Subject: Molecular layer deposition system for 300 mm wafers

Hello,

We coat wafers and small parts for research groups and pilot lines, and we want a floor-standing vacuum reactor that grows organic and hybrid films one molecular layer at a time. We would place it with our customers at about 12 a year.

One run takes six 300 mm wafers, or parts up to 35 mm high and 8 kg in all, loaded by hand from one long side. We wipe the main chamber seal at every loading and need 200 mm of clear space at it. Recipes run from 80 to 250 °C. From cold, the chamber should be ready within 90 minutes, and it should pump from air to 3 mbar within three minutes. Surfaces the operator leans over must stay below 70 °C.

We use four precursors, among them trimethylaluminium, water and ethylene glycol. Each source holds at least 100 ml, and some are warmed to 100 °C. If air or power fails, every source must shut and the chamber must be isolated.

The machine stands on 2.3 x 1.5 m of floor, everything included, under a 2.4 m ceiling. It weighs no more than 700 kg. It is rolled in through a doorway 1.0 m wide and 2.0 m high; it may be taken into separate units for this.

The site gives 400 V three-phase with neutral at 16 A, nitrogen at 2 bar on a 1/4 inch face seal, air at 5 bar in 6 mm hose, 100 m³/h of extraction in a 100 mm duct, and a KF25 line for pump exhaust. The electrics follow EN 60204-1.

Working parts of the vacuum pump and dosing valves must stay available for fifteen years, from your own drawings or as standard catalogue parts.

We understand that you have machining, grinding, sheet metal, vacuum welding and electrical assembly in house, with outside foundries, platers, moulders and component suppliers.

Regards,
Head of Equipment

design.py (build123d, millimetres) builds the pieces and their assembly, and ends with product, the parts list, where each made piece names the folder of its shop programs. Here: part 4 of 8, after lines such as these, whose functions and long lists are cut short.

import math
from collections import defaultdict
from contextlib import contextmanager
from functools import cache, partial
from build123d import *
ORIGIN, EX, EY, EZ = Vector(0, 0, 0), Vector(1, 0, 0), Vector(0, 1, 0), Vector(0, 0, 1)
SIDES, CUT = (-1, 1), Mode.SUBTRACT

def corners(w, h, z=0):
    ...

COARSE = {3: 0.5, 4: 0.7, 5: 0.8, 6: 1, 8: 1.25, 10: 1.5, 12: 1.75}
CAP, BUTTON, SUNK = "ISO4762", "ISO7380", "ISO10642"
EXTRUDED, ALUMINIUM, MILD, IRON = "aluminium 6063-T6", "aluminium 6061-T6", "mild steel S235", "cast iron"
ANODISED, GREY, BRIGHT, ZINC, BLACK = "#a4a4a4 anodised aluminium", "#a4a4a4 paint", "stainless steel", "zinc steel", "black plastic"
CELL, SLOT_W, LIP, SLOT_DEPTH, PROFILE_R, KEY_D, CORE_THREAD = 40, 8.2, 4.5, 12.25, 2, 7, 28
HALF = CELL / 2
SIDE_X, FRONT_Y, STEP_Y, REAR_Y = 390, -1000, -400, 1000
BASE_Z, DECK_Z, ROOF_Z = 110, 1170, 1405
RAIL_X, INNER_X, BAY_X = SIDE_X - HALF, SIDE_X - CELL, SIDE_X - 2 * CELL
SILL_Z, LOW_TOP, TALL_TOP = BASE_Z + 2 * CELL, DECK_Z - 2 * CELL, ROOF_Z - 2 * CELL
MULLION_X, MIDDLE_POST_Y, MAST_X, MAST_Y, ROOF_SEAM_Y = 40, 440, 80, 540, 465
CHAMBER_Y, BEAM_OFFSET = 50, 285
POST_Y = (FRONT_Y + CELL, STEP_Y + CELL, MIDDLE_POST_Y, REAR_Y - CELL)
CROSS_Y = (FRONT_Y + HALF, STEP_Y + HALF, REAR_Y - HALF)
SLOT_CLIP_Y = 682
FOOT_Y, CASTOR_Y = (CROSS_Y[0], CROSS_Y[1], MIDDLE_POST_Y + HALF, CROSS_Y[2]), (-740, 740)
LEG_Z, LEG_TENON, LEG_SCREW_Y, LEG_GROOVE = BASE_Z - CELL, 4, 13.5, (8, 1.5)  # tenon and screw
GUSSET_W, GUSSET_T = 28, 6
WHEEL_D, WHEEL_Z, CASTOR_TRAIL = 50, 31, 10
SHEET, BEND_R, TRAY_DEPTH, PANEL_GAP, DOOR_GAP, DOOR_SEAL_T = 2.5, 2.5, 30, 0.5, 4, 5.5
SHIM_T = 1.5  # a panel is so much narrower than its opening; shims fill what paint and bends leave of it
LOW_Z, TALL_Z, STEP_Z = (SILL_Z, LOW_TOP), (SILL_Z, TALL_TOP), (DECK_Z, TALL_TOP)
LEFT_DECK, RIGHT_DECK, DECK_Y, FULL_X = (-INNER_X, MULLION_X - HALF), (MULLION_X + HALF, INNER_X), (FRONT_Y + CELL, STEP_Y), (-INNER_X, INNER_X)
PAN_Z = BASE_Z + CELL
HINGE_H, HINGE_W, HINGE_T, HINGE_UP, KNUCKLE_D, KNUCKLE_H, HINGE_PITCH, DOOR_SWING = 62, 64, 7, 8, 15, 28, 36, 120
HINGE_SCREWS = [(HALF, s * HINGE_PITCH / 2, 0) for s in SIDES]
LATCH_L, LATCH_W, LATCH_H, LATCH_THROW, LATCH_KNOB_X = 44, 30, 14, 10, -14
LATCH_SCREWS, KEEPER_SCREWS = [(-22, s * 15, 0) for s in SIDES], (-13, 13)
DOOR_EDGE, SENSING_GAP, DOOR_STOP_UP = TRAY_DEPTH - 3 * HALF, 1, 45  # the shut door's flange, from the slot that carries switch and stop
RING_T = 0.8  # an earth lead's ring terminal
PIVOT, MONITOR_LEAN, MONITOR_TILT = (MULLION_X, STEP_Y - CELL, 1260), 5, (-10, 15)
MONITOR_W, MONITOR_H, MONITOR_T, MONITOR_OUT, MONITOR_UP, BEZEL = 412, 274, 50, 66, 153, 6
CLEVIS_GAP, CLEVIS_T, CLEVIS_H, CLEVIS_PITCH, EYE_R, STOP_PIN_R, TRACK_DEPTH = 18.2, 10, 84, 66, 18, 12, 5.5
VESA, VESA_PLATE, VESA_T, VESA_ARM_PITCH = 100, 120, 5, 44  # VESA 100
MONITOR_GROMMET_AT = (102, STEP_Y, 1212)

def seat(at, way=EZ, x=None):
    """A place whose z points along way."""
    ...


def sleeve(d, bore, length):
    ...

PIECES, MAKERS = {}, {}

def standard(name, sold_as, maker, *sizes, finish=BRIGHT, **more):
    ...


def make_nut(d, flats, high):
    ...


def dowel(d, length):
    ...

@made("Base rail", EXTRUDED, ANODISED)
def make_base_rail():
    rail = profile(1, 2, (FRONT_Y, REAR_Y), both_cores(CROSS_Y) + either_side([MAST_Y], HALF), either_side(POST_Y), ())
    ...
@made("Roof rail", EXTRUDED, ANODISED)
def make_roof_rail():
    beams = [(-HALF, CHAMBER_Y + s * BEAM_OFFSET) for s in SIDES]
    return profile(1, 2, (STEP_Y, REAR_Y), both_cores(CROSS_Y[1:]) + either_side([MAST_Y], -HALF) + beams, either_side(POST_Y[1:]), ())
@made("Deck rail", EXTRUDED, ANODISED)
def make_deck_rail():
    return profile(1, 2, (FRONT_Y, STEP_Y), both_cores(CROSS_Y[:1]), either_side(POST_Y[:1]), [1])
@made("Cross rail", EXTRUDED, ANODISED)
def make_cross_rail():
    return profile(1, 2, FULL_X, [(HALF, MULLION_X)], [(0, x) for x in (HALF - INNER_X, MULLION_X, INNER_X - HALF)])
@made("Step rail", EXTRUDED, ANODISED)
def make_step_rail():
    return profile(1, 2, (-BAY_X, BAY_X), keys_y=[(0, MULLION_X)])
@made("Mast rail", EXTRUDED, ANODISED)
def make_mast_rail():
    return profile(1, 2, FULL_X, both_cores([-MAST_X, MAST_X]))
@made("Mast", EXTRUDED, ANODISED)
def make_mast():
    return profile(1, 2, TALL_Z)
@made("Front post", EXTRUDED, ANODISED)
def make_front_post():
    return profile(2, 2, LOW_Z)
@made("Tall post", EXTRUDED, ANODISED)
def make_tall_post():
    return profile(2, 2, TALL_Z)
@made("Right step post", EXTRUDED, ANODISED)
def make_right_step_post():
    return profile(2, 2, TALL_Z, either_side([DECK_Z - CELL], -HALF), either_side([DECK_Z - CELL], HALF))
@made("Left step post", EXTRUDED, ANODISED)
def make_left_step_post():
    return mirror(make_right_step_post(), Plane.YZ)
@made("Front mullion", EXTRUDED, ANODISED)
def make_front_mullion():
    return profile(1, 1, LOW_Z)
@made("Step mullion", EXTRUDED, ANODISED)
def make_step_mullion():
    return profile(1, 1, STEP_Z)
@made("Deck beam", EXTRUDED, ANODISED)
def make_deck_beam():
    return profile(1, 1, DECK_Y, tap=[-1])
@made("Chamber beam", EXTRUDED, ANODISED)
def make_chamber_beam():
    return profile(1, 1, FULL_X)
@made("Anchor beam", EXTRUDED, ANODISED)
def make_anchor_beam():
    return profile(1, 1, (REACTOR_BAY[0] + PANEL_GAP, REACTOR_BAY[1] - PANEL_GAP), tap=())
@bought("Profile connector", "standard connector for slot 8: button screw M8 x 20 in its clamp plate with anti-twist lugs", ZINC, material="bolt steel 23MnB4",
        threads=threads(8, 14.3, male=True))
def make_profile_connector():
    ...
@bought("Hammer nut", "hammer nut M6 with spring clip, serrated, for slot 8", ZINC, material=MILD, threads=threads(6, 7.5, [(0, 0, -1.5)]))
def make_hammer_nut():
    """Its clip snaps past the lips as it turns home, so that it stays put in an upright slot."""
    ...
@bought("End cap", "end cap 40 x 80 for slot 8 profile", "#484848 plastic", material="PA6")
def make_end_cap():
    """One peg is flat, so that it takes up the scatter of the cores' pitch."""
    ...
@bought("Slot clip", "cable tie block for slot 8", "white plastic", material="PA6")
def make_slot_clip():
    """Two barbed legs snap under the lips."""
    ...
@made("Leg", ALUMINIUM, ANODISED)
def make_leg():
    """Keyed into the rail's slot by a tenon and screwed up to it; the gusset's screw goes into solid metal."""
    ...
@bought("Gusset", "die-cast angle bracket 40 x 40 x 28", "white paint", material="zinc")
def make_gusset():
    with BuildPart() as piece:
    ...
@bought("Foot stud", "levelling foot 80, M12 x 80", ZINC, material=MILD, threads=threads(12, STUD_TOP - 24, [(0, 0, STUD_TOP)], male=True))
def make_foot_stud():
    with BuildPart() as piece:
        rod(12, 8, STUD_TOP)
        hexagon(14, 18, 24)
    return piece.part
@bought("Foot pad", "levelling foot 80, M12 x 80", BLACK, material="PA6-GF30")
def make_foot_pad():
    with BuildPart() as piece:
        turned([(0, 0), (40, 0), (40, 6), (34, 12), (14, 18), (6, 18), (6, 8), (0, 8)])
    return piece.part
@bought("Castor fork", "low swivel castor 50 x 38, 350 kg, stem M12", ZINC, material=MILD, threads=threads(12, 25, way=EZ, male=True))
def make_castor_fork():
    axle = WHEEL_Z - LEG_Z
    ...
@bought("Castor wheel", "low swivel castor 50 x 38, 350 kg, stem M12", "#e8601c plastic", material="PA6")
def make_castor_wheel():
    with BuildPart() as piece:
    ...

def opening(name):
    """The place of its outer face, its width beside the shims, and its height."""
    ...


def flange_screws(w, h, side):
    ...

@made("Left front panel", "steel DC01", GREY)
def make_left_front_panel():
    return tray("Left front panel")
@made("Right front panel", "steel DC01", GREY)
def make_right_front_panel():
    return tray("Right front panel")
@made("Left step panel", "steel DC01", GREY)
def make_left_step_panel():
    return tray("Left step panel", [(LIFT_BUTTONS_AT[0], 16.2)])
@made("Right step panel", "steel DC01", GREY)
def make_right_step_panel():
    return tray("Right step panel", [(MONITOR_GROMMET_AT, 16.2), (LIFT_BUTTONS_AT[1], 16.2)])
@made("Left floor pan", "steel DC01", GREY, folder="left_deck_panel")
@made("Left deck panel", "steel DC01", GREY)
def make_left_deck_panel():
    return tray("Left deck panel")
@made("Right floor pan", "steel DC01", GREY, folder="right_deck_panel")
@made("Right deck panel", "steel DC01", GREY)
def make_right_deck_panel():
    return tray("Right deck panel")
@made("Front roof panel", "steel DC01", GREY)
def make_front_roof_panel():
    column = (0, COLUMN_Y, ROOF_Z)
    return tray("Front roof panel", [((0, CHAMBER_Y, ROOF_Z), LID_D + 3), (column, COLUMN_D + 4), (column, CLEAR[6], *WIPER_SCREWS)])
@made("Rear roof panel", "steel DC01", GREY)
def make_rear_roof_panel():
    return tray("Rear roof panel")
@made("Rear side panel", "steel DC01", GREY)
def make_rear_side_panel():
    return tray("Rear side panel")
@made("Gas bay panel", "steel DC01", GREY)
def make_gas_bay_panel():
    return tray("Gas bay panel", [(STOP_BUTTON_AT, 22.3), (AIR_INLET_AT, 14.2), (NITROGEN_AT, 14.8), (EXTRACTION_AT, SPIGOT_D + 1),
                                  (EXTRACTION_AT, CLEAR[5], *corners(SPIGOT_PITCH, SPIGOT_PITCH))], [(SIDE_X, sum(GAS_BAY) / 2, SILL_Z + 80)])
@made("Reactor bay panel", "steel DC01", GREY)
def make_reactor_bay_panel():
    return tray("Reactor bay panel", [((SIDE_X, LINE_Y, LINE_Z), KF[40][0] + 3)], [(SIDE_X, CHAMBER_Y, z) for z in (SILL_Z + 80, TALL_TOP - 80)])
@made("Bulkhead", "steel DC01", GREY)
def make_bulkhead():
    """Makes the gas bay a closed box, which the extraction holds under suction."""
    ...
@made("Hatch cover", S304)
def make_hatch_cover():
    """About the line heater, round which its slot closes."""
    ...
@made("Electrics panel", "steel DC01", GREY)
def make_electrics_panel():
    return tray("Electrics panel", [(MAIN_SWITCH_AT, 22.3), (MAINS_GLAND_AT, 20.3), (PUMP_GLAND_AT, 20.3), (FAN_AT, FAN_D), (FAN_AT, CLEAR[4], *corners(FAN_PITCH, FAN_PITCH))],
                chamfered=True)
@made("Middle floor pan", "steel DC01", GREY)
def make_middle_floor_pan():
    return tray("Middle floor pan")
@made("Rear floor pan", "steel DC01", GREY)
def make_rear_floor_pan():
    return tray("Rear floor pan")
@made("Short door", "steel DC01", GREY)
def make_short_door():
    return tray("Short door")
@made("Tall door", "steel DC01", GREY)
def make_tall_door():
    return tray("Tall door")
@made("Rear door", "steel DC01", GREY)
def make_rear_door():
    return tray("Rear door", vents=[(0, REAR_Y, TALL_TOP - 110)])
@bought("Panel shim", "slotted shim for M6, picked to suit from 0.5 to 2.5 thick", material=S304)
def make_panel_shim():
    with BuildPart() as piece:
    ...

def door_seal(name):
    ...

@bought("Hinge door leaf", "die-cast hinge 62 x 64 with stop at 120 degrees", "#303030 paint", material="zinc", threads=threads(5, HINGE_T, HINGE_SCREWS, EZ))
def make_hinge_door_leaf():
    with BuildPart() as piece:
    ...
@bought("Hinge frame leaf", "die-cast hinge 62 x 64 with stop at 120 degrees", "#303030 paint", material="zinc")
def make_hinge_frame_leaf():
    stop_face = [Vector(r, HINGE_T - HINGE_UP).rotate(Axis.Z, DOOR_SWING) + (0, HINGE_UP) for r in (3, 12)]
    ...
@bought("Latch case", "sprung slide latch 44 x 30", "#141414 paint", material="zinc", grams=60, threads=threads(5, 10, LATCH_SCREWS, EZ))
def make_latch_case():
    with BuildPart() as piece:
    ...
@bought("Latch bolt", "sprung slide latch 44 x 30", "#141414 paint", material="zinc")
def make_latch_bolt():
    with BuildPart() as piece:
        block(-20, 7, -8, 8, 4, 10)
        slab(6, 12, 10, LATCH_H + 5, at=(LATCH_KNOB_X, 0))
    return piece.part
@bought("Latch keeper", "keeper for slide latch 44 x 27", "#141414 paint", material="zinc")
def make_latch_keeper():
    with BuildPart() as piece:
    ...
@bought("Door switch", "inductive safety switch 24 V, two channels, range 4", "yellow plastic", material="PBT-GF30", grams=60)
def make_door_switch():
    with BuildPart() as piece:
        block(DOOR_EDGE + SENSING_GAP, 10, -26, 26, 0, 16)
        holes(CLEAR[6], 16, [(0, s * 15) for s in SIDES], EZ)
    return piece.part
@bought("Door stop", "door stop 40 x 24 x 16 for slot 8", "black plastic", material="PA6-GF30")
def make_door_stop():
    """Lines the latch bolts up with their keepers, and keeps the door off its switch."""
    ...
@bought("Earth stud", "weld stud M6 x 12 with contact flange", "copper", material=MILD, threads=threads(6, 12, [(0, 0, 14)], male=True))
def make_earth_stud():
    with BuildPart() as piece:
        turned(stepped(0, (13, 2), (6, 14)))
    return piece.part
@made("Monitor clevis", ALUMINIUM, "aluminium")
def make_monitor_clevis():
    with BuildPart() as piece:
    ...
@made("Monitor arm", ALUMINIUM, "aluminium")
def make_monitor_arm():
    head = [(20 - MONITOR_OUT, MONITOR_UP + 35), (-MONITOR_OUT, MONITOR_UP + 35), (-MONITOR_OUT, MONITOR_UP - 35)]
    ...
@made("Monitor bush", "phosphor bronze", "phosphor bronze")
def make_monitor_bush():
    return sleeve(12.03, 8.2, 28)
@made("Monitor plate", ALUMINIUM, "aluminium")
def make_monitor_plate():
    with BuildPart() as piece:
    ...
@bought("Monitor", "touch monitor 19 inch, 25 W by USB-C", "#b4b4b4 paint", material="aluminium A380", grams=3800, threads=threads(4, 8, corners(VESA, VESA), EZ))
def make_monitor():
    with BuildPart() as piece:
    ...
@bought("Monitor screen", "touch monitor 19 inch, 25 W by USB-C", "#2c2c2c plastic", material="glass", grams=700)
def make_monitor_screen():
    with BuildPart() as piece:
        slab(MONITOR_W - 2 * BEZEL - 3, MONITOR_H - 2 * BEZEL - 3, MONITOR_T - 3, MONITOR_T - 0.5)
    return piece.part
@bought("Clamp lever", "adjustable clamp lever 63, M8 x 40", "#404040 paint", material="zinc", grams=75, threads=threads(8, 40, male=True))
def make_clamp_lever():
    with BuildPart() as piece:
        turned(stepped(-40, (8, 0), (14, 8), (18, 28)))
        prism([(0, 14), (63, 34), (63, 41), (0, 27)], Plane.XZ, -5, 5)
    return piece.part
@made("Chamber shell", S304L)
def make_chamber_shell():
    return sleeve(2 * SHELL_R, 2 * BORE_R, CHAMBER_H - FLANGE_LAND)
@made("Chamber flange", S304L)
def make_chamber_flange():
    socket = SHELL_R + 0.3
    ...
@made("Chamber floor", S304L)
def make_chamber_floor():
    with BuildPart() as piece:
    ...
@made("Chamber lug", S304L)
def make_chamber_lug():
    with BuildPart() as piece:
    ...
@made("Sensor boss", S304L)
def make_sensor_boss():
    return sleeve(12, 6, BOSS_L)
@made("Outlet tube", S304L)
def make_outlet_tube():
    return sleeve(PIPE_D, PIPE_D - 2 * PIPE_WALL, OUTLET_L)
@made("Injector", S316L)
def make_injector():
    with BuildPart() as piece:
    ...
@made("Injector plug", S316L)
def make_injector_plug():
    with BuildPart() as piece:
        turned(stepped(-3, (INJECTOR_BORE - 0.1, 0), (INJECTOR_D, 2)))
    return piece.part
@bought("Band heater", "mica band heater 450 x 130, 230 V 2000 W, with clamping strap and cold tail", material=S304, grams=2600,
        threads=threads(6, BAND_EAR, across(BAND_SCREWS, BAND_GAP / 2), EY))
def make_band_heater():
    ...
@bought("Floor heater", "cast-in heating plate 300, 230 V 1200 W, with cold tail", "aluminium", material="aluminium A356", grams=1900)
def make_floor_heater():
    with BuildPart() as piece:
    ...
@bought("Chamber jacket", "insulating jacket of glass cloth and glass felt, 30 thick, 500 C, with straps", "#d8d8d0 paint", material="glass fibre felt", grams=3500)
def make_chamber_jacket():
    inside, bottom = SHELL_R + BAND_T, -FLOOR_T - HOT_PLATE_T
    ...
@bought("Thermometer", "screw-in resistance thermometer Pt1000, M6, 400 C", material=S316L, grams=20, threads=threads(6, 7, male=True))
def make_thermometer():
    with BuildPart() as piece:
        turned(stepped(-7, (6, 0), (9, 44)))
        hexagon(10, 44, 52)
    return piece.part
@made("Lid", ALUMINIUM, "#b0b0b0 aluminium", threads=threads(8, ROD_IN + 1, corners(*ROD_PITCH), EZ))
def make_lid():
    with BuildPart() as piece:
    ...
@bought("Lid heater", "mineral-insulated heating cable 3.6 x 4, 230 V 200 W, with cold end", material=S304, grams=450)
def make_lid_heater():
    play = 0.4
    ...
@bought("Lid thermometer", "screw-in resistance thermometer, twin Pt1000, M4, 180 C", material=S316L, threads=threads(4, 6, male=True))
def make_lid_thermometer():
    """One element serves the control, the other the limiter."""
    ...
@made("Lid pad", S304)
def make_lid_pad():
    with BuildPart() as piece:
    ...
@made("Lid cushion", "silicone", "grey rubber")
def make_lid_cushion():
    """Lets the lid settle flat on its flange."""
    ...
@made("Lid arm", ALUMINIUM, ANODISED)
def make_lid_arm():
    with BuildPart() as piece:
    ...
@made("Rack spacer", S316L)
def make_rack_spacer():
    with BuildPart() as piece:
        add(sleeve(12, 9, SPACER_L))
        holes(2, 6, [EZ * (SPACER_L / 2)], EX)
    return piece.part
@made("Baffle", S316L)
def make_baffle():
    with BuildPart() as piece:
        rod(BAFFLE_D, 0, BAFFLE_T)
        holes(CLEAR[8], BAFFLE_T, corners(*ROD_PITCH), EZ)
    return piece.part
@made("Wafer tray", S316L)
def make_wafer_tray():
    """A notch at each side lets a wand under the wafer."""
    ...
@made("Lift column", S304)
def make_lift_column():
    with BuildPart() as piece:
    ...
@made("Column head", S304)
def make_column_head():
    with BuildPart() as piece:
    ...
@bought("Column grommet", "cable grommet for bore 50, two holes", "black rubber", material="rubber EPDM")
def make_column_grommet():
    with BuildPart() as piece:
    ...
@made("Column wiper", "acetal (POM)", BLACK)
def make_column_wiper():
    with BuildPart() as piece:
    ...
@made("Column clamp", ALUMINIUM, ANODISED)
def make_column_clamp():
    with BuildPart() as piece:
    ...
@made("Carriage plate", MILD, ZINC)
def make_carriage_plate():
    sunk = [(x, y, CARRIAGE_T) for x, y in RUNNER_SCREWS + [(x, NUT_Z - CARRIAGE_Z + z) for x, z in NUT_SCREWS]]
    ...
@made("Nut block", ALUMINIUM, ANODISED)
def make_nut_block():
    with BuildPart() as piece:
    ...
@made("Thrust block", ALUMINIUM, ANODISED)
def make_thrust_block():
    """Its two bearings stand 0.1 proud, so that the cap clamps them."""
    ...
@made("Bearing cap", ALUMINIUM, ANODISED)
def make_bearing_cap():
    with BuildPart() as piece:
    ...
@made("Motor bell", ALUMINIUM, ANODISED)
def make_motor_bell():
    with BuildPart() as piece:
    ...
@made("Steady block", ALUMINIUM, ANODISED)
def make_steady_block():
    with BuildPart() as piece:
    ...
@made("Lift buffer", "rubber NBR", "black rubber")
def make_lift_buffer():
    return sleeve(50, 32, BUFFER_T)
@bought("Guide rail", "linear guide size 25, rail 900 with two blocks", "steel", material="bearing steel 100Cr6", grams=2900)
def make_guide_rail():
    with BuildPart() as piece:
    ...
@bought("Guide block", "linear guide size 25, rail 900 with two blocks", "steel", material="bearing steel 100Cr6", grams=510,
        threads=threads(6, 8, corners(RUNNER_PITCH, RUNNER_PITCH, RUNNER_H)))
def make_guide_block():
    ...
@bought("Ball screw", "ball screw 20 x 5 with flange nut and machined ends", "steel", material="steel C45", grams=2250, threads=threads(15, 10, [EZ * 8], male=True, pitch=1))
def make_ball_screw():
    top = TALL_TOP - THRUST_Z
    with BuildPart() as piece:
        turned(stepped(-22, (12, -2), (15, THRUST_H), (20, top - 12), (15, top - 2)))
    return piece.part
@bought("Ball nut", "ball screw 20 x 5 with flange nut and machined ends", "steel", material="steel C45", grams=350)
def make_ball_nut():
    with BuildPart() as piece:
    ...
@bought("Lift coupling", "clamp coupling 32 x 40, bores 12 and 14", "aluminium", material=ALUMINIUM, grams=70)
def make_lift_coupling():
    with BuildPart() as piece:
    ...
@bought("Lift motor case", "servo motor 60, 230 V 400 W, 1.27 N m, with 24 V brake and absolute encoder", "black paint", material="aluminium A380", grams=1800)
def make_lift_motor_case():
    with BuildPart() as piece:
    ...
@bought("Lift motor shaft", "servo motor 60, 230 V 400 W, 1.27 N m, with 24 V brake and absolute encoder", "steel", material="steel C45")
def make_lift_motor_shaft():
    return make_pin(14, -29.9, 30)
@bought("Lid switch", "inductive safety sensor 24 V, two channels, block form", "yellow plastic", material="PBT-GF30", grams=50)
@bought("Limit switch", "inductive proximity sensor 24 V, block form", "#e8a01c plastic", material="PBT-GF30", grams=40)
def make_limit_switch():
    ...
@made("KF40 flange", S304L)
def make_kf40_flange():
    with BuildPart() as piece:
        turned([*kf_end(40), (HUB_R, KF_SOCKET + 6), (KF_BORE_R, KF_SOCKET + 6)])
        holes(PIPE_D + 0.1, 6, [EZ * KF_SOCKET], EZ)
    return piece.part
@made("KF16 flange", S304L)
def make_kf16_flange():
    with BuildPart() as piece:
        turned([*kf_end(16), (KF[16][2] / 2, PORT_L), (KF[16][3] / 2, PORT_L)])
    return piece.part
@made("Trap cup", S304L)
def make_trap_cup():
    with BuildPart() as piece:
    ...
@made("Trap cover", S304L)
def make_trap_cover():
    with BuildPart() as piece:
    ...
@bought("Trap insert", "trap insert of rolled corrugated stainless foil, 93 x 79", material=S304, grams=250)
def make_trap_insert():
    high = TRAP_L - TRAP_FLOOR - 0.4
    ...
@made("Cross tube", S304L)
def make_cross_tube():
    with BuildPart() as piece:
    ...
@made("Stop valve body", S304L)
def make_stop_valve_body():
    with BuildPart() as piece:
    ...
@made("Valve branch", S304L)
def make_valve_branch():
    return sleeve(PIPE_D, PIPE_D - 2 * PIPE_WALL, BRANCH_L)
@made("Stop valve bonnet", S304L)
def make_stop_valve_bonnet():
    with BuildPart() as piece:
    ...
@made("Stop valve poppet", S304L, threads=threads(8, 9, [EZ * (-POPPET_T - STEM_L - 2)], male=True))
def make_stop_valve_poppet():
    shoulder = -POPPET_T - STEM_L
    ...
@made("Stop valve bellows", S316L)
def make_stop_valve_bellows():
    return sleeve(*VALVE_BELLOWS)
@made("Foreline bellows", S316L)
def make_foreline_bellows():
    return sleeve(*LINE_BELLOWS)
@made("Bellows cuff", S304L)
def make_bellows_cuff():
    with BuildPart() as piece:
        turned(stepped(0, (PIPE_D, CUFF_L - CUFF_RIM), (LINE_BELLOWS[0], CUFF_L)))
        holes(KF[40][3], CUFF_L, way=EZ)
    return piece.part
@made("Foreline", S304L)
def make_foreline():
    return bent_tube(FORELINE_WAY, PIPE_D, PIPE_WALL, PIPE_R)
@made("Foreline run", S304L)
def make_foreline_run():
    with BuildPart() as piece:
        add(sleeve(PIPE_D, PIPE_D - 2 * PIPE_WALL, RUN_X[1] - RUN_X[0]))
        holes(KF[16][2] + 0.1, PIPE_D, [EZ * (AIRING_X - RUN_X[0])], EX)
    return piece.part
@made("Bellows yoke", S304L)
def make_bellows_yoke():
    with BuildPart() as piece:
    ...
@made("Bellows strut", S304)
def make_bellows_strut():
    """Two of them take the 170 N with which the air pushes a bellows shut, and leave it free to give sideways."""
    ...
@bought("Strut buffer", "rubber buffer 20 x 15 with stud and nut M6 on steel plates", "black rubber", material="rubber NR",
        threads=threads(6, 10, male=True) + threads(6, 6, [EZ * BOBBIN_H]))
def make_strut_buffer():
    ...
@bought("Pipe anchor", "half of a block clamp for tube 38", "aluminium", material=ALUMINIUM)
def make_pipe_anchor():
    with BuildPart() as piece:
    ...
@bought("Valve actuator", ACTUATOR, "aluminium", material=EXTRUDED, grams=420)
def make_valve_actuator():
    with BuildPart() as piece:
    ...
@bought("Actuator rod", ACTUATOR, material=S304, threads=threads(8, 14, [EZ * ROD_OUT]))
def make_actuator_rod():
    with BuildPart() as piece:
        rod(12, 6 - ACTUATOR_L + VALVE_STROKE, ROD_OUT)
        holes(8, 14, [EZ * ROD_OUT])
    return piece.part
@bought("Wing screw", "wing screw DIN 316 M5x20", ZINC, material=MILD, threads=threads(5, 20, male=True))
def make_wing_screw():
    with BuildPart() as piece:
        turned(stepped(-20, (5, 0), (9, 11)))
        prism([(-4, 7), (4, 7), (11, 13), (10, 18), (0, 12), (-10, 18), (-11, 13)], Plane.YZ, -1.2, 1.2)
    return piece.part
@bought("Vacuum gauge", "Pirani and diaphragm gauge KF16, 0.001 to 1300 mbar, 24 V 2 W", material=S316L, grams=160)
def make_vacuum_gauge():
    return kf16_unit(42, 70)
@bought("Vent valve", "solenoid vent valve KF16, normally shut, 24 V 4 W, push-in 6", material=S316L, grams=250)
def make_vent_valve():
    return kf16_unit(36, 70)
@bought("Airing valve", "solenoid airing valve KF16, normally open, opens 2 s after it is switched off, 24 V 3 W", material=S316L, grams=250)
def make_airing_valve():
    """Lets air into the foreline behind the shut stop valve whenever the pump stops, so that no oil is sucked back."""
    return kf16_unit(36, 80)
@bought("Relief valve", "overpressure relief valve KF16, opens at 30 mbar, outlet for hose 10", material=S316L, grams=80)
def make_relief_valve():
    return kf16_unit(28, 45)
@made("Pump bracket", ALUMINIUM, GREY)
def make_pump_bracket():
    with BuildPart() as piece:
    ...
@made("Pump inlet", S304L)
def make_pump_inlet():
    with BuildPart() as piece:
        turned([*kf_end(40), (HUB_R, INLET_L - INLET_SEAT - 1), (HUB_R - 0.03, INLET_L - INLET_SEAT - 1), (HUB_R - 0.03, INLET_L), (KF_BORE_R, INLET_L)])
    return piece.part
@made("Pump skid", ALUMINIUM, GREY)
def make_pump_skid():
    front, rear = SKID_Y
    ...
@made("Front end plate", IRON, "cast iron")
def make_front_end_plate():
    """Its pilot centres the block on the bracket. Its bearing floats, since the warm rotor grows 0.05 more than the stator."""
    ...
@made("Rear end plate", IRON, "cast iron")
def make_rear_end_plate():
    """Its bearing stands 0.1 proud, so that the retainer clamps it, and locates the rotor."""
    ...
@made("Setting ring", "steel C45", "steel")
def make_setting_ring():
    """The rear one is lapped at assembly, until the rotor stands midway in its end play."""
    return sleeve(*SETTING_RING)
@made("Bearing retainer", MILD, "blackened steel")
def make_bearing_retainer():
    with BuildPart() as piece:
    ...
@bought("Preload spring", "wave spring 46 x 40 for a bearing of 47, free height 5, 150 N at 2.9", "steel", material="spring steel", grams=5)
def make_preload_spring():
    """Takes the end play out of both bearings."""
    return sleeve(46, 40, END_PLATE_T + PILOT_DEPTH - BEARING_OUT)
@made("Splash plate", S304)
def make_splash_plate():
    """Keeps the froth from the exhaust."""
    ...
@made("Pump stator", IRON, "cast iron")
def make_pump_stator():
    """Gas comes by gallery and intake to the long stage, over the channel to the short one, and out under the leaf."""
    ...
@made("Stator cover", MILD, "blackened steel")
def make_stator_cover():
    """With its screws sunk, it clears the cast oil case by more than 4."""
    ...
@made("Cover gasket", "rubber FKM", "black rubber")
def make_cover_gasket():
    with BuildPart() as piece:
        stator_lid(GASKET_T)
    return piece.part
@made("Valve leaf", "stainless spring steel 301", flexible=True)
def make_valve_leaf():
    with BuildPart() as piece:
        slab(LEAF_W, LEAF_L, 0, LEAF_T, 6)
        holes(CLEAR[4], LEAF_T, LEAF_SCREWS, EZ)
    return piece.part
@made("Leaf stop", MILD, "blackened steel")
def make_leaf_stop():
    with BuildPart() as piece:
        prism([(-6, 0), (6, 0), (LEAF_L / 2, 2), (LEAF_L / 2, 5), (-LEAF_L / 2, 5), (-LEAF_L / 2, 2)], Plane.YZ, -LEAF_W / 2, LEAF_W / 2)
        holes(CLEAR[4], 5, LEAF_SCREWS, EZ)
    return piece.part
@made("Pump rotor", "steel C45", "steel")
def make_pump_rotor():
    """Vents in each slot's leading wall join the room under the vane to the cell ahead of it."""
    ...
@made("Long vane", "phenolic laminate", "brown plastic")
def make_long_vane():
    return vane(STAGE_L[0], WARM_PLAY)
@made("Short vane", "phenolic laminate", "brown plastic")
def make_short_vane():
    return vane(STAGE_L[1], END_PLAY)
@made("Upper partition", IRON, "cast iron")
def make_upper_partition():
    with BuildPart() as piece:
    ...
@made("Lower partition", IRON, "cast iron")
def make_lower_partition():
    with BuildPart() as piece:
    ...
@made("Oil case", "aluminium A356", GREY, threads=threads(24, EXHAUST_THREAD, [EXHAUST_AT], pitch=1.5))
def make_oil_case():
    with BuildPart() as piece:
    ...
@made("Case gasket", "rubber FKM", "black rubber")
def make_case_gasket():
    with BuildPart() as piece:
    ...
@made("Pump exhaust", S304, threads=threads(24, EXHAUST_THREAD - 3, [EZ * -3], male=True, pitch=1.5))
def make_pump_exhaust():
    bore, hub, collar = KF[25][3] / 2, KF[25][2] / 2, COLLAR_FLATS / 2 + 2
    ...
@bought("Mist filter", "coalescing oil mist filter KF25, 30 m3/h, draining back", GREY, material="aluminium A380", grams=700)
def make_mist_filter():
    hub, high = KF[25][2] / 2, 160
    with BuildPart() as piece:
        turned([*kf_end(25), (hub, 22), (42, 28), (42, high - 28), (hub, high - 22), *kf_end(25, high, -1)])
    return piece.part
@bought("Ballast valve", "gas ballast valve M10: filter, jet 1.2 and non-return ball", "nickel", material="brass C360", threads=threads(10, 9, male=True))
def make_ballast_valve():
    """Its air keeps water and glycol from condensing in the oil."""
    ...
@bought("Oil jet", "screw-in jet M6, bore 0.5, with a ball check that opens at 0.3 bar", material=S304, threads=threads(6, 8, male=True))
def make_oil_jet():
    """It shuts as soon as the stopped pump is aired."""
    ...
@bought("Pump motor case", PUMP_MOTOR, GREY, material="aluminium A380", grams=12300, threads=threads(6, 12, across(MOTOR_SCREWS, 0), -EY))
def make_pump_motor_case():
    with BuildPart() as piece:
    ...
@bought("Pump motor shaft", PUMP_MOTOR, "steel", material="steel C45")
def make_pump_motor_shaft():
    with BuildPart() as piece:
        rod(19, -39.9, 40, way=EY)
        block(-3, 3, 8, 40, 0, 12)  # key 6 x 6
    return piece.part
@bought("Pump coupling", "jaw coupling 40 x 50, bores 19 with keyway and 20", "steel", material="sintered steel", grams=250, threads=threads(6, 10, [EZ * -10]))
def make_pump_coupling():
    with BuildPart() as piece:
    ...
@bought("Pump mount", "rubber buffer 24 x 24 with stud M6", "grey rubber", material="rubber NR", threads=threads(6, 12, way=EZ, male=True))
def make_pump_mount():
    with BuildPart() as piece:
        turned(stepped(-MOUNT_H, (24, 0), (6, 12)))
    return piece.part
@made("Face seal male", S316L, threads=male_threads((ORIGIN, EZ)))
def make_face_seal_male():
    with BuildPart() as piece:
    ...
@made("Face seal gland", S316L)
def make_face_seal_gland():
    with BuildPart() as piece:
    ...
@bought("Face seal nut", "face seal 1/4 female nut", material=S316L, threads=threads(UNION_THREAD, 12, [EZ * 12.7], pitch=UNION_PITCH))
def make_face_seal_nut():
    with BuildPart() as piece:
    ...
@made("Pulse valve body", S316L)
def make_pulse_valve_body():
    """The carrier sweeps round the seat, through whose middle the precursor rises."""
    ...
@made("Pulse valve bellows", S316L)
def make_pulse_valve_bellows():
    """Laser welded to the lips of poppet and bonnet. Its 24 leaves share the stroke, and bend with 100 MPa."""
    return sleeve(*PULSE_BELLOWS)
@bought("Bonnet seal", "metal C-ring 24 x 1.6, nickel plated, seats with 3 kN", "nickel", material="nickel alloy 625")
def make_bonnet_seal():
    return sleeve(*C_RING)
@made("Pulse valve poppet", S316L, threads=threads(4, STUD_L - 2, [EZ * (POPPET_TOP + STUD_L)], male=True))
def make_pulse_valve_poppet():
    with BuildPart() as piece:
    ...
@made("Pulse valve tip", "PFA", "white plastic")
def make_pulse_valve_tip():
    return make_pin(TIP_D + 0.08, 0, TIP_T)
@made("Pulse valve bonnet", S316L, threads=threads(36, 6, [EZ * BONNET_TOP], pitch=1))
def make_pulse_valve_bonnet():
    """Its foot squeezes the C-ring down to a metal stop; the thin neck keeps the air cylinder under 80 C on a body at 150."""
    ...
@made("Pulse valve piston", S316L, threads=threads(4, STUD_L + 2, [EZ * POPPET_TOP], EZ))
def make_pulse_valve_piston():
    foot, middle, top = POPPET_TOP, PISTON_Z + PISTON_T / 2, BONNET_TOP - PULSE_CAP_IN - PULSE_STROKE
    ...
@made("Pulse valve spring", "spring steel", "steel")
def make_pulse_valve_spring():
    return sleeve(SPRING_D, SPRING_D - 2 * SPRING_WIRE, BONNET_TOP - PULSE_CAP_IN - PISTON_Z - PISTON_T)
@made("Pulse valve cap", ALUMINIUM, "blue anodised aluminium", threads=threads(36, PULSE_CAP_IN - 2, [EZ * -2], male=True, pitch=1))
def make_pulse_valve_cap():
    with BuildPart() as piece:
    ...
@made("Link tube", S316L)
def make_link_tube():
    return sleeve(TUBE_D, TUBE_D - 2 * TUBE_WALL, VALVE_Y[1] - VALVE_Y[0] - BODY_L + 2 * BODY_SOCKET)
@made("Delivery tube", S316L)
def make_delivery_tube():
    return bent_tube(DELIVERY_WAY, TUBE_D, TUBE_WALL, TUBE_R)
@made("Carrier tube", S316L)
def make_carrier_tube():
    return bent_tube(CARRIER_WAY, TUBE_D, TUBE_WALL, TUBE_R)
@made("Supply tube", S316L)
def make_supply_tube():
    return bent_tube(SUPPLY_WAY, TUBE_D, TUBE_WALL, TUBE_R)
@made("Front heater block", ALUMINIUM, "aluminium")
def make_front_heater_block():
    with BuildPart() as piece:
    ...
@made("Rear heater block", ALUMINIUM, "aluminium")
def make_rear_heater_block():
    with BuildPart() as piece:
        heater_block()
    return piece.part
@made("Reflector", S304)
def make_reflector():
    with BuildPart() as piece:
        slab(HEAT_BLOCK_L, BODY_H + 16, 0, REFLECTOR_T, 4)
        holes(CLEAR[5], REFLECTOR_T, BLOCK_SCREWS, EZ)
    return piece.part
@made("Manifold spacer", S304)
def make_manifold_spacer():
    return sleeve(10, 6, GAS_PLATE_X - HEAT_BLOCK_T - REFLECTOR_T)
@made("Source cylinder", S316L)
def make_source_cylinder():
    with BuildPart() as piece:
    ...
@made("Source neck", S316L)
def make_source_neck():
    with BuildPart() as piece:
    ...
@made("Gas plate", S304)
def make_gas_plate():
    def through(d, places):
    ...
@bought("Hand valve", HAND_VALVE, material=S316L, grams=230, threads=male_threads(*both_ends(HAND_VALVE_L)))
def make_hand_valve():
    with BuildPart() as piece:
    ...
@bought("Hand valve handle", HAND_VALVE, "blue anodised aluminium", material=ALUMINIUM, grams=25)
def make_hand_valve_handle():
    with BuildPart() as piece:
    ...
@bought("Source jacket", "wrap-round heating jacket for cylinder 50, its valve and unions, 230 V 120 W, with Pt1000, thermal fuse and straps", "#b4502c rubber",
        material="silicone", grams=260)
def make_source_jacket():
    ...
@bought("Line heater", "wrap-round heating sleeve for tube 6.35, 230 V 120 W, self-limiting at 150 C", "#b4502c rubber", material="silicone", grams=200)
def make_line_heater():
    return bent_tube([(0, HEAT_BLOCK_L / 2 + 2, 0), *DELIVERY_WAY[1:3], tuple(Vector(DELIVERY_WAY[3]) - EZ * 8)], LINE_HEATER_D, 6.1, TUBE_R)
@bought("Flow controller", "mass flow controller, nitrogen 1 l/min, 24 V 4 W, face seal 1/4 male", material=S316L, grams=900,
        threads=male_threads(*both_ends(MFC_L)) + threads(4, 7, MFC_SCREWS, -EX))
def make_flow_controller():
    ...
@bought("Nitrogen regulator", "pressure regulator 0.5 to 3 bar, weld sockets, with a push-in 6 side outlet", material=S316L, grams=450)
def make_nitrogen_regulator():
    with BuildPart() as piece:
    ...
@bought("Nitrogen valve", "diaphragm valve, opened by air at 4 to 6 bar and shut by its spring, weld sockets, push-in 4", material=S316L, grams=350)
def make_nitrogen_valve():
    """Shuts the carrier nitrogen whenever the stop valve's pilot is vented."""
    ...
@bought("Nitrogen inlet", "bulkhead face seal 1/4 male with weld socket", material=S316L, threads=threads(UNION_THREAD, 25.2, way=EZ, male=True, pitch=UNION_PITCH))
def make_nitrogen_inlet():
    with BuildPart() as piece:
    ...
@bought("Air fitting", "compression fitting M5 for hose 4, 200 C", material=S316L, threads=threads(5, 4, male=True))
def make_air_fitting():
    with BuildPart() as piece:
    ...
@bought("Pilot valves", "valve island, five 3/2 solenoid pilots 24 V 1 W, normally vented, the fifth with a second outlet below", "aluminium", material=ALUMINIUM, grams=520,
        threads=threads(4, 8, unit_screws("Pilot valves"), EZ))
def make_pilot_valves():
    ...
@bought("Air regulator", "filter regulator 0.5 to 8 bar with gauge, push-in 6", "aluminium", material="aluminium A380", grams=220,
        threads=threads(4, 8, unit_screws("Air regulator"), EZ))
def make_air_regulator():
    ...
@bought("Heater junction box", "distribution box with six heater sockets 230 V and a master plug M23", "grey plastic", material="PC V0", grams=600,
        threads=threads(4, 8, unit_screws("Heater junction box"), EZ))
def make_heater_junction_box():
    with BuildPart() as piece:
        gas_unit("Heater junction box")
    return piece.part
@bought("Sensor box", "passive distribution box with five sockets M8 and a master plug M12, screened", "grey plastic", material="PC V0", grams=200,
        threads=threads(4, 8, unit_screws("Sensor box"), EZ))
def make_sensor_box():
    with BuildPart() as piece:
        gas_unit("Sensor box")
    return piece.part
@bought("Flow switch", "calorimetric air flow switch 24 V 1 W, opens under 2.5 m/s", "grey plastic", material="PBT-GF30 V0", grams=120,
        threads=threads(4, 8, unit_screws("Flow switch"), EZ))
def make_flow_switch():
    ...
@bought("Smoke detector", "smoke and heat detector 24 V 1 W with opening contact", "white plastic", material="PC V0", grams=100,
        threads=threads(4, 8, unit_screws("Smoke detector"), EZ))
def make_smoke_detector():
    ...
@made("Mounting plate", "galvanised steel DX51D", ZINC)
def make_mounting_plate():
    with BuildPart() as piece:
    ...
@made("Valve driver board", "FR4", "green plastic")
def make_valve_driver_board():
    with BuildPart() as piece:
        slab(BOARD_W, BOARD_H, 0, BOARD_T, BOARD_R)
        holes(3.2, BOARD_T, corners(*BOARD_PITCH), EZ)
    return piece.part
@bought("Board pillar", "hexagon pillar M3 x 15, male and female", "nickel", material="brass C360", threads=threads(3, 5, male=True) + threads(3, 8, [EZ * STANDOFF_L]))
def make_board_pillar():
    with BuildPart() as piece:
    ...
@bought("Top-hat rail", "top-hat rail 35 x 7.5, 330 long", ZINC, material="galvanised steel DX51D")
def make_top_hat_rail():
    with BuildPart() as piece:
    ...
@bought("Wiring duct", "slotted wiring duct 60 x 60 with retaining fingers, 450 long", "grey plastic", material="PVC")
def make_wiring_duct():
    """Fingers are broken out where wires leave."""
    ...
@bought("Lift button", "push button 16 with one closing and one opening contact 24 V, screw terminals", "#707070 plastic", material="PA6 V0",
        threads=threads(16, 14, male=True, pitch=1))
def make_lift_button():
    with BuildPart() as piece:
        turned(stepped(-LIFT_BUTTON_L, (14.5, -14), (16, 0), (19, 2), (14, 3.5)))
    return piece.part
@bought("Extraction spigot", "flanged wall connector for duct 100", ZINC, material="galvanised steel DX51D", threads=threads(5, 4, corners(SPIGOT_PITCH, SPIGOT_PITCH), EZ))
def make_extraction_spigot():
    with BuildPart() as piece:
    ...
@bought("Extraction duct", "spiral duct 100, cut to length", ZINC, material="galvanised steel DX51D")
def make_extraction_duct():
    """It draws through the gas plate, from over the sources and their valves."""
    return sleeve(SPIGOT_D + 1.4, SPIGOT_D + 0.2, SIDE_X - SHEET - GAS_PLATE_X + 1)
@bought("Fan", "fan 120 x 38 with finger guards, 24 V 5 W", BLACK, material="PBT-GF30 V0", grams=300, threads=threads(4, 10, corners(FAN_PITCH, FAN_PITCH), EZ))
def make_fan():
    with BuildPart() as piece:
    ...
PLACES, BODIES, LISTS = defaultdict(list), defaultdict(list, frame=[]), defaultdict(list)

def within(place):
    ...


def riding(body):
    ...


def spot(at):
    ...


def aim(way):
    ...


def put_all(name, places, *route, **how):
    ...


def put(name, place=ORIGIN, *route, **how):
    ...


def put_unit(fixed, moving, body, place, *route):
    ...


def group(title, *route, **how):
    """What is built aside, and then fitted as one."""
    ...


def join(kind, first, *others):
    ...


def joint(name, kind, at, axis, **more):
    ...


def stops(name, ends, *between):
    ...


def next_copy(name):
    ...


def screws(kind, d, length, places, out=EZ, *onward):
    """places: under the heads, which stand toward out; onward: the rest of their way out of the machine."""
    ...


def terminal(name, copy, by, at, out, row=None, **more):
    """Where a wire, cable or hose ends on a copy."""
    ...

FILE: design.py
# ---------------------------------------------------------------- Assembly of the cabinet

@cache
def room_of(name, number):
    return (PLACES[name][number - 1] * MAKERS[name]()).bounding_box()


def frame_members():
    names = [name for name, entry in PIECES.items() if "folder" in entry and entry["material"] == EXTRUDED]
    return [(copy, room_of(name, number)) for name in names for number, copy in enumerate(all_of(name), 1)]


def snapped_into_slot(name, at, out, along, **route):
    point = spot(Vector(at) - out * LIP)
    host = next(copy for copy, box in frame_members() if all(low < v < high for low, v, high in zip(box.min, point, box.max)))
    return join("snap", put(name, seat(at, out, along), **route), host)


def hammer_nut(at, out, along, *onward):
    snapped_into_slot("Hammer nut", at, out, along, path=[out * 14, *onward], turn={"at": spot(at), "axis": aim(out), "angle": 90})


@contextmanager
def on_slots(kind, length, grip, along, *rows, onward=()):
    """Hammer nuts first, then what is fitted within, then its M6 screws. A row: places on a slot's mouth, and the way out of it."""
    for places, out in rows:
        for at in places:
            hammer_nut(at, out, along, *onward)
    yield
    for places, out in rows:
        screws(kind, 6, length, [Vector(at) + out * grip for at in places], out, *onward)


def connectors(span, at, axis, cores_used, ends=SIDES):
    """cores_used: (offset, way of the slot that takes it)."""
    for s in ends:
        put_all("Profile connector", [seat(Vector(at) + axis * span[s > 0] + offset, axis * s, slot) for offset, slot in cores_used], axis * s, 25)


def member(name, span, at, axis, x, cores_used, *route, ends=SIDES):
    """A member with connectors in its ends, slid into the slots of its neighbours."""
    with group(name.lower(), *route):
        copy = put(name, seat(Vector(at) + axis * span[0], axis, x))
        connectors(span, at, axis, cores_used, ends)
    return copy


def cross_rail(y, z, *route):
    member("Cross rail", FULL_X, (0, y, z), EX, EY, [(EZ * (s * HALF), EY) for s in SIDES], *route)


def post_cores(side, cross_side=0):
    """Two cores of each end are screwed to the long rail, and at a corner a third to the cross rail."""
    return [((side * HALF, s * HALF, 0), EY) for s in SIDES] + [((-side * HALF, cross_side * HALF, 0), EX)] * abs(cross_side)


def post(name, span, side, y, cross_side, *route):
    member(name, span, (side * INNER_X, y, 0), EZ, EX, post_cores(side, cross_side), *route)


def gusset(at, way):
    """Under a member that runs along way, against the face behind it."""
    with within(seat(at, EZ, way)):
        with on_slots(BUTTON, 16, GUSSET_T, EX, ([(HALF, 0, 0)], -EZ), onward=[EZ * -CELL]):
            put("Gusset", ORIGIN, -EZ)
        screws(BUTTON, 6, 16, [(GUSSET_T, 0, -HALF)], EX, EZ * -CELL)


def build_frame():
    centre_x, centre_y, beam_z = [(ORIGIN, EX)], [(ORIGIN, EY)], (SILL_Z - HALF, DECK_Z - HALF)
    upright, level = [(EZ * (s * HALF), EZ) for s in SIDES], [EY * (s * HALF) for s in SIDES]
    member("Step rail", (-BAY_X, BAY_X), (0, CROSS_Y[1], DECK_Z - CELL), EX, EY, upright)
    member("Step mullion", STEP_Z, (MULLION_X, CROSS_Y[1], 0), EZ, EX, centre_x, EX, 340)
    open_ends = []
    for s, name in zip(SIDES, ("Left step post", "Right step post")):
        member(name, TALL_Z, (s * INNER_X, POST_Y[1], 0), EZ, EX, post_cores(s, -1)[2:], -EZ, 280)
        rail = member("Deck rail", (FRONT_Y, STEP_Y), (s * RAIL_X, 0, DECK_Z - CELL), EY, -EX, upright, EZ, 280, ends=[1])
        open_ends.append((rail, (s * RAIL_X, FRONT_Y, DECK_Z - CELL), -EY))
    for z in (PAN_Z, ROOF_Z - CELL):
        cross_rail(CROSS_Y[1], z, EX, 780)
    for s in SIDES:
        connectors(TALL_Z, (s * INNER_X, POST_Y[1], 0), EZ, post_cores(s))
    for name, y, z in (("Base rail", FRONT_Y, PAN_Z), ("Roof rail", STEP_Y, ROOF_Z - CELL)):
        for s in SIDES:
            rail = put(name, seat((s * RAIL_X, y, z), EY, -EX), EY, STEP_Y - y + 100)
            open_ends += [(rail, (s * RAIL_X, y, z), -EY), (rail, (s * RAIL_X, REAR_Y, z), EY)]
    with group("front frame", -EY, 640):
        cross_rail(CROSS_Y[0], PAN_Z)
        member("Front mullion", LOW_Z, (MULLION_X, CROSS_Y[0], 0), EZ, EX, centre_x, EX, 380)
        cross_rail(CROSS_Y[0], DECK_Z - CELL, -EX, 380)
        for z in beam_z:
            member("Deck beam", DECK_Y, (MULLION_X, 0, z), EY, -EX, centre_x, EX, 380, ends=[-1])
        for s in SIDES:
            post("Front post", LOW_Z, s, POST_Y[0], -1, EX * s, 80)
    for z in beam_z:
        hammer_nut((MULLION_X, STEP_Y, z - CELL), -EY, EX, EZ * -CELL)
        gusset((MULLION_X, STEP_Y, z - HALF), -EY)
    for s in SIDES:
        member("Chamber beam", FULL_X, (0, CHAMBER_Y + s * BEAM_OFFSET, TALL_TOP + HALF), EX, EY, centre_y, EY, REAR_Y - s * BEAM_OFFSET)
    for s in SIDES:
        post("Tall post", TALL_Z, s, MIDDLE_POST_Y, 0, EY, 620)
    with group("mast frame", EY, 520):
        member("Mast rail", FULL_X, (0, MAST_Y, SILL_Z - HALF), EX, EZ, [(at, EY) for at in level])
        for s in SIDES:
            member("Mast", TALL_Z, (s * MAST_X, MAST_Y, 0), EZ, EX, [(at, EX) for at in level], EX * s, 330)
        member("Mast rail", FULL_X, (0, MAST_Y, TALL_TOP + HALF), EX, EZ, [(at, EY) for at in level], EX, 490)
    with group("rear frame", EY, 100):
        cross_rail(CROSS_Y[2], PAN_Z)
        post("Tall post", TALL_Z, -1, POST_Y[3], 1, -EX, 80)
        cross_rail(CROSS_Y[2], ROOF_Z - CELL, EX, 80)
        post("Tall post", TALL_Z, 1, POST_Y[3], 1, EX, 80)
    return open_ends


def slot_clip(at, out, along):
    on_post = abs(at[0]) == BAY_X
    return snapped_into_slot("Slot clip", at, out, along, path=[out * 70, EY * math.copysign(100, -at[1]) if on_post else EZ * 30])


def close_frame(open_ends):
    for rail, at, out in open_ends:
        join("press", put("End cap", seat(at, out), out, 20), rail)
    slot_clip((-RAIL_X, SLOT_CLIP_Y, ROOF_Z), EZ, EY)


def build_legs():
    washer = standard("Large washer", "large washer ISO 7093, 13 x 37 x 3", sleeve, 37, 13, 3, finish=ZINC, material=MILD)
    nut = standard("Thin nut M12", "ISO4035 M12", make_nut, 12, 18, 6, finish=ZINC)
    for s in SIDES:
        for y in FOOT_Y + CASTOR_Y:
            with within((s * RAIL_X, y, 0)):
                with within(Rot(0, 0, 180 * (y == FOOT_Y[0]))), on_slots(CAP, 40, CELL - 9, EY, ([(0, LEG_SCREW_Y, BASE_Z)], -EZ)):
                    put("Leg", EZ * LEG_Z, -EZ)
                way = EX * -s if y == FOOT_Y[0] else -EY
                gusset(EZ * BASE_Z + way * HALF, way)
                if y in CASTOR_Y:
                    wheel = joint(f"castor {len(PLACES['Castor wheel']) + 1}", "hinge", (0, CASTOR_TRAIL, WHEEL_Z), EX)
                    put_unit("Castor fork", "Castor wheel", wheel, EZ * LEG_Z, -EZ)
                else:
                    with group("foot", -EZ):
                        put_unit("Foot stud", "Foot pad", None, ORIGIN)
                        put(nut, EZ * (LEG_Z - 9))
                        put(washer, EZ * (LEG_Z - 3))


@contextmanager
def screwed_from_inside(name):
    """One flange lies on the frame, the other on shims. Bare patches under the screws and the nuts' teeth bond the panel to the frame."""
    place, w, h = opening(name)
    with within(place):
        for s, shim in zip(SIDES, (0, SHIM_T)):
            for at in flange_screws(w + 2 * shim, h, s):
                hammer_nut(at, EX * -s, EY)
        yield place
        put_all("Panel shim", [seat(at, EX) for at in flange_screws(w, h, 1)], path=[EZ * -24, Vector(-34, 0, -56)])
        for s in SIDES:
            screws(BUTTON, 6, 12, flange_screws(w - 2 * SHEET, h, s), EX * -s, Vector(-s * 20, 0, -80))


@contextmanager
def panel(name, travel=120):
    """The panel is dressed with what is put within, and then set into its opening."""
    with screwed_from_inside(name) as place, group(name.lower(), EZ, travel):
        copy = put(name)
        with within(place.inverse()):
            yield copy


def plain_panels(*names):
    for name in names:
        with screwed_from_inside(name):
            put(name, ORIGIN, EZ, 160)


def toothed_washer(at, out):
    return put(standard("Toothed washer", "toothed washer DIN 6798 A, 6.4 x 11", sleeve, 11, 6.4, 0.7, material="stainless spring steel 301"), seat(at, out), out, 20)


def frame_earth(name, at, out, along, lead):
    """A ring terminal under a screw, on a toothed washer that bites through the anodising."""
    with on_slots(BUTTON, 12, 0.7 + RING_T, along, ([at], out)):
        terminal(name, toothed_washer(at, out), "ring M6", Vector(at) + out * 0.7, lead, out)


def earth_stud(name, sheet, place):
    with within(place):
        terminal(name, join("weld", put("Earth stud"), sheet), "ring M6", EZ * 2, EY, EZ)  # stud welded
        toothed_washer(EZ * (2 + RING_T), EZ)
        put(standard("Nut M6", "ISO4032 M6", make_nut, 6, 10, 5.2), EZ * (2.7 + RING_T))


def dress_doorway(name):
    place, w, _ = opening(name)
    with within(place):
        with within(seat((w / 2, 0, -3 * HALF), -EX, -EZ)), on_slots(BUTTON, 25, 16, EY, ([(0, s * 15, 0) for s in SIDES], EZ)):
            terminal(f"{name.lower()} switch", put("Door switch"), "M8 4", (0, 26, 8), EY, EX, fitted_in_place=True)
        with within(seat((w / 2, DOOR_STOP_UP, -3 * HALF), -EX, -EZ)), on_slots(BUTTON, 25, 16, EY, ([ORIGIN], EZ)):
            stops(name.lower(), [0], next_copy(name), put("Door stop"))
        frame_earth(f"{name.lower()} post", (-w / 2, 60, -3 * HALF), EX, EY, -EY)


def build_door(name):
    place, w, h = opening(name)
    body, levels = name.lower(), {f"{name.lower()} {level} latch": s * h / 4 for level, s in zip(("lower", "upper"), SIDES)}
    seal = standard(f"{name} seal", f"self-adhesive EPDM foam strip 8 x {DOOR_SEAL_T}, {(w + h) / 500:.1f} m", door_seal, name, finish="#969696 plastic", material="foam")
    with within(place):
        joint(body, "hinge", (-w / 2, 0, HINGE_UP), -EY, range=[0, DOOR_SWING], after=dict.fromkeys(levels, LATCH_THROW), holds_by="hand")
        with on_slots(SUNK, 16, HINGE_T, EY, ([(-w / 2 - x, y + up, 0) for x, y, _ in HINGE_SCREWS for up in levels.values()], EZ)), group(body), riding(body):
            door = put(name)
            earth_stud(f"{body} stud", door, seat((90 - w / 2, -60, -SHEET), -EZ))
            join("glue", put(seal), door)
            for latch, up in levels.items():
                with within((-w / 2, up, 0)):
                    leaves = put_unit("Hinge door leaf", "Hinge frame leaf", "frame", ORIGIN)
                    screws(BUTTON, 5, 8, [(x, y, -SHEET) for x, y, _ in HINGE_SCREWS], -EZ)
                with within((w / 2, up, 0)):
                    joint(latch, "slide", (LATCH_KNOB_X, 0, LATCH_H / 2), -EX, range=[0, LATCH_THROW], holds_by=[next_copy("Latch case"), next_copy("Latch bolt")])
                    stops(latch, (0, LATCH_THROW), *put_unit("Latch case", "Latch bolt", latch, ORIGIN))
                    screws(BUTTON, 5, 10, [(x, y, -SHEET) for x, y, _ in LATCH_SCREWS], -EZ)
        stops(body, [DOOR_SWING], *leaves)
        with on_slots(BUTTON, 20, LATCH_H - 4, EY, ([(w / 2 + HALF, up + y, 0) for up in levels.values() for y in KEEPER_SCREWS], EZ)):
            put_all("Latch keeper", [(w / 2, up, 0) for up in levels.values()], path=[EX * 10, EZ * 30])
        with harness(f"{name} earth", [f"{body} post", 360, (20 - w / 2, -90, -60), (60 - w / 2, -130, -30), f"{body} stud"]):
            wires(f"{body} post", f"{body} stud", "4 mm2 flex", 0, "PE")


def build_monitor():
    with within(PIVOT):
        with on_slots(BUTTON, 20, CLEVIS_T, EZ, ([(0, CELL, s * CLEVIS_PITCH / 2) for s in SIDES], -EY)):
            clevis = put("Monitor clevis", ORIGIN, -EY)
        clamp = joint("monitor clamp", "screw", ORIGIN, -EX, pitch=COARSE[8], range=[0, 60])
        tilt = joint("monitor tilt", "hinge", ORIGIN, EX, range=MONITOR_TILT, after={clamp: 30}, holds_by=[clevis, "Monitor arm-1"])
        with group("monitor", -EY, 80), riding(tilt), within(Rot(-MONITOR_LEAN, 0, 0)):
            arm = put("Monitor arm")
            with within(seat((0, -MONITOR_OUT, MONITOR_UP), -EY)):
                put("Monitor plate")
                screws(SUNK, 5, 16, [(0, s * VESA_ARM_PITCH / 2, VESA_T) for s in SIDES])
                monitor, _ = put_unit("Monitor", "Monitor screen", None, EZ * VESA_T)
                screws(CAP, 4, 12, corners(VESA, VESA), -EZ)
                terminal("monitor", monitor, "USB-C", (MONITOR_GROMMET_AT[0] - MULLION_X, -75, VESA_T), -EZ, EX)
        join("press", put("Monitor bush", seat((0.5 - HALF, 0, 0), EX), -EX), clevis)
        stops(tilt, MONITOR_TILT, arm, join("press", put(dowel(4, 16), seat((HALF, STOP_PIN_R, 0), -EX), EX), clevis))
        put(standard("Washer M8", "ISO7089 M8", sleeve, 16, 8.4, 1.6), seat(EX * -HALF, -EX), -EX)
        with riding(clamp):
            put("Clamp lever", seat(EX * (-HALF - 1.6), -EX, -EZ), -EX)
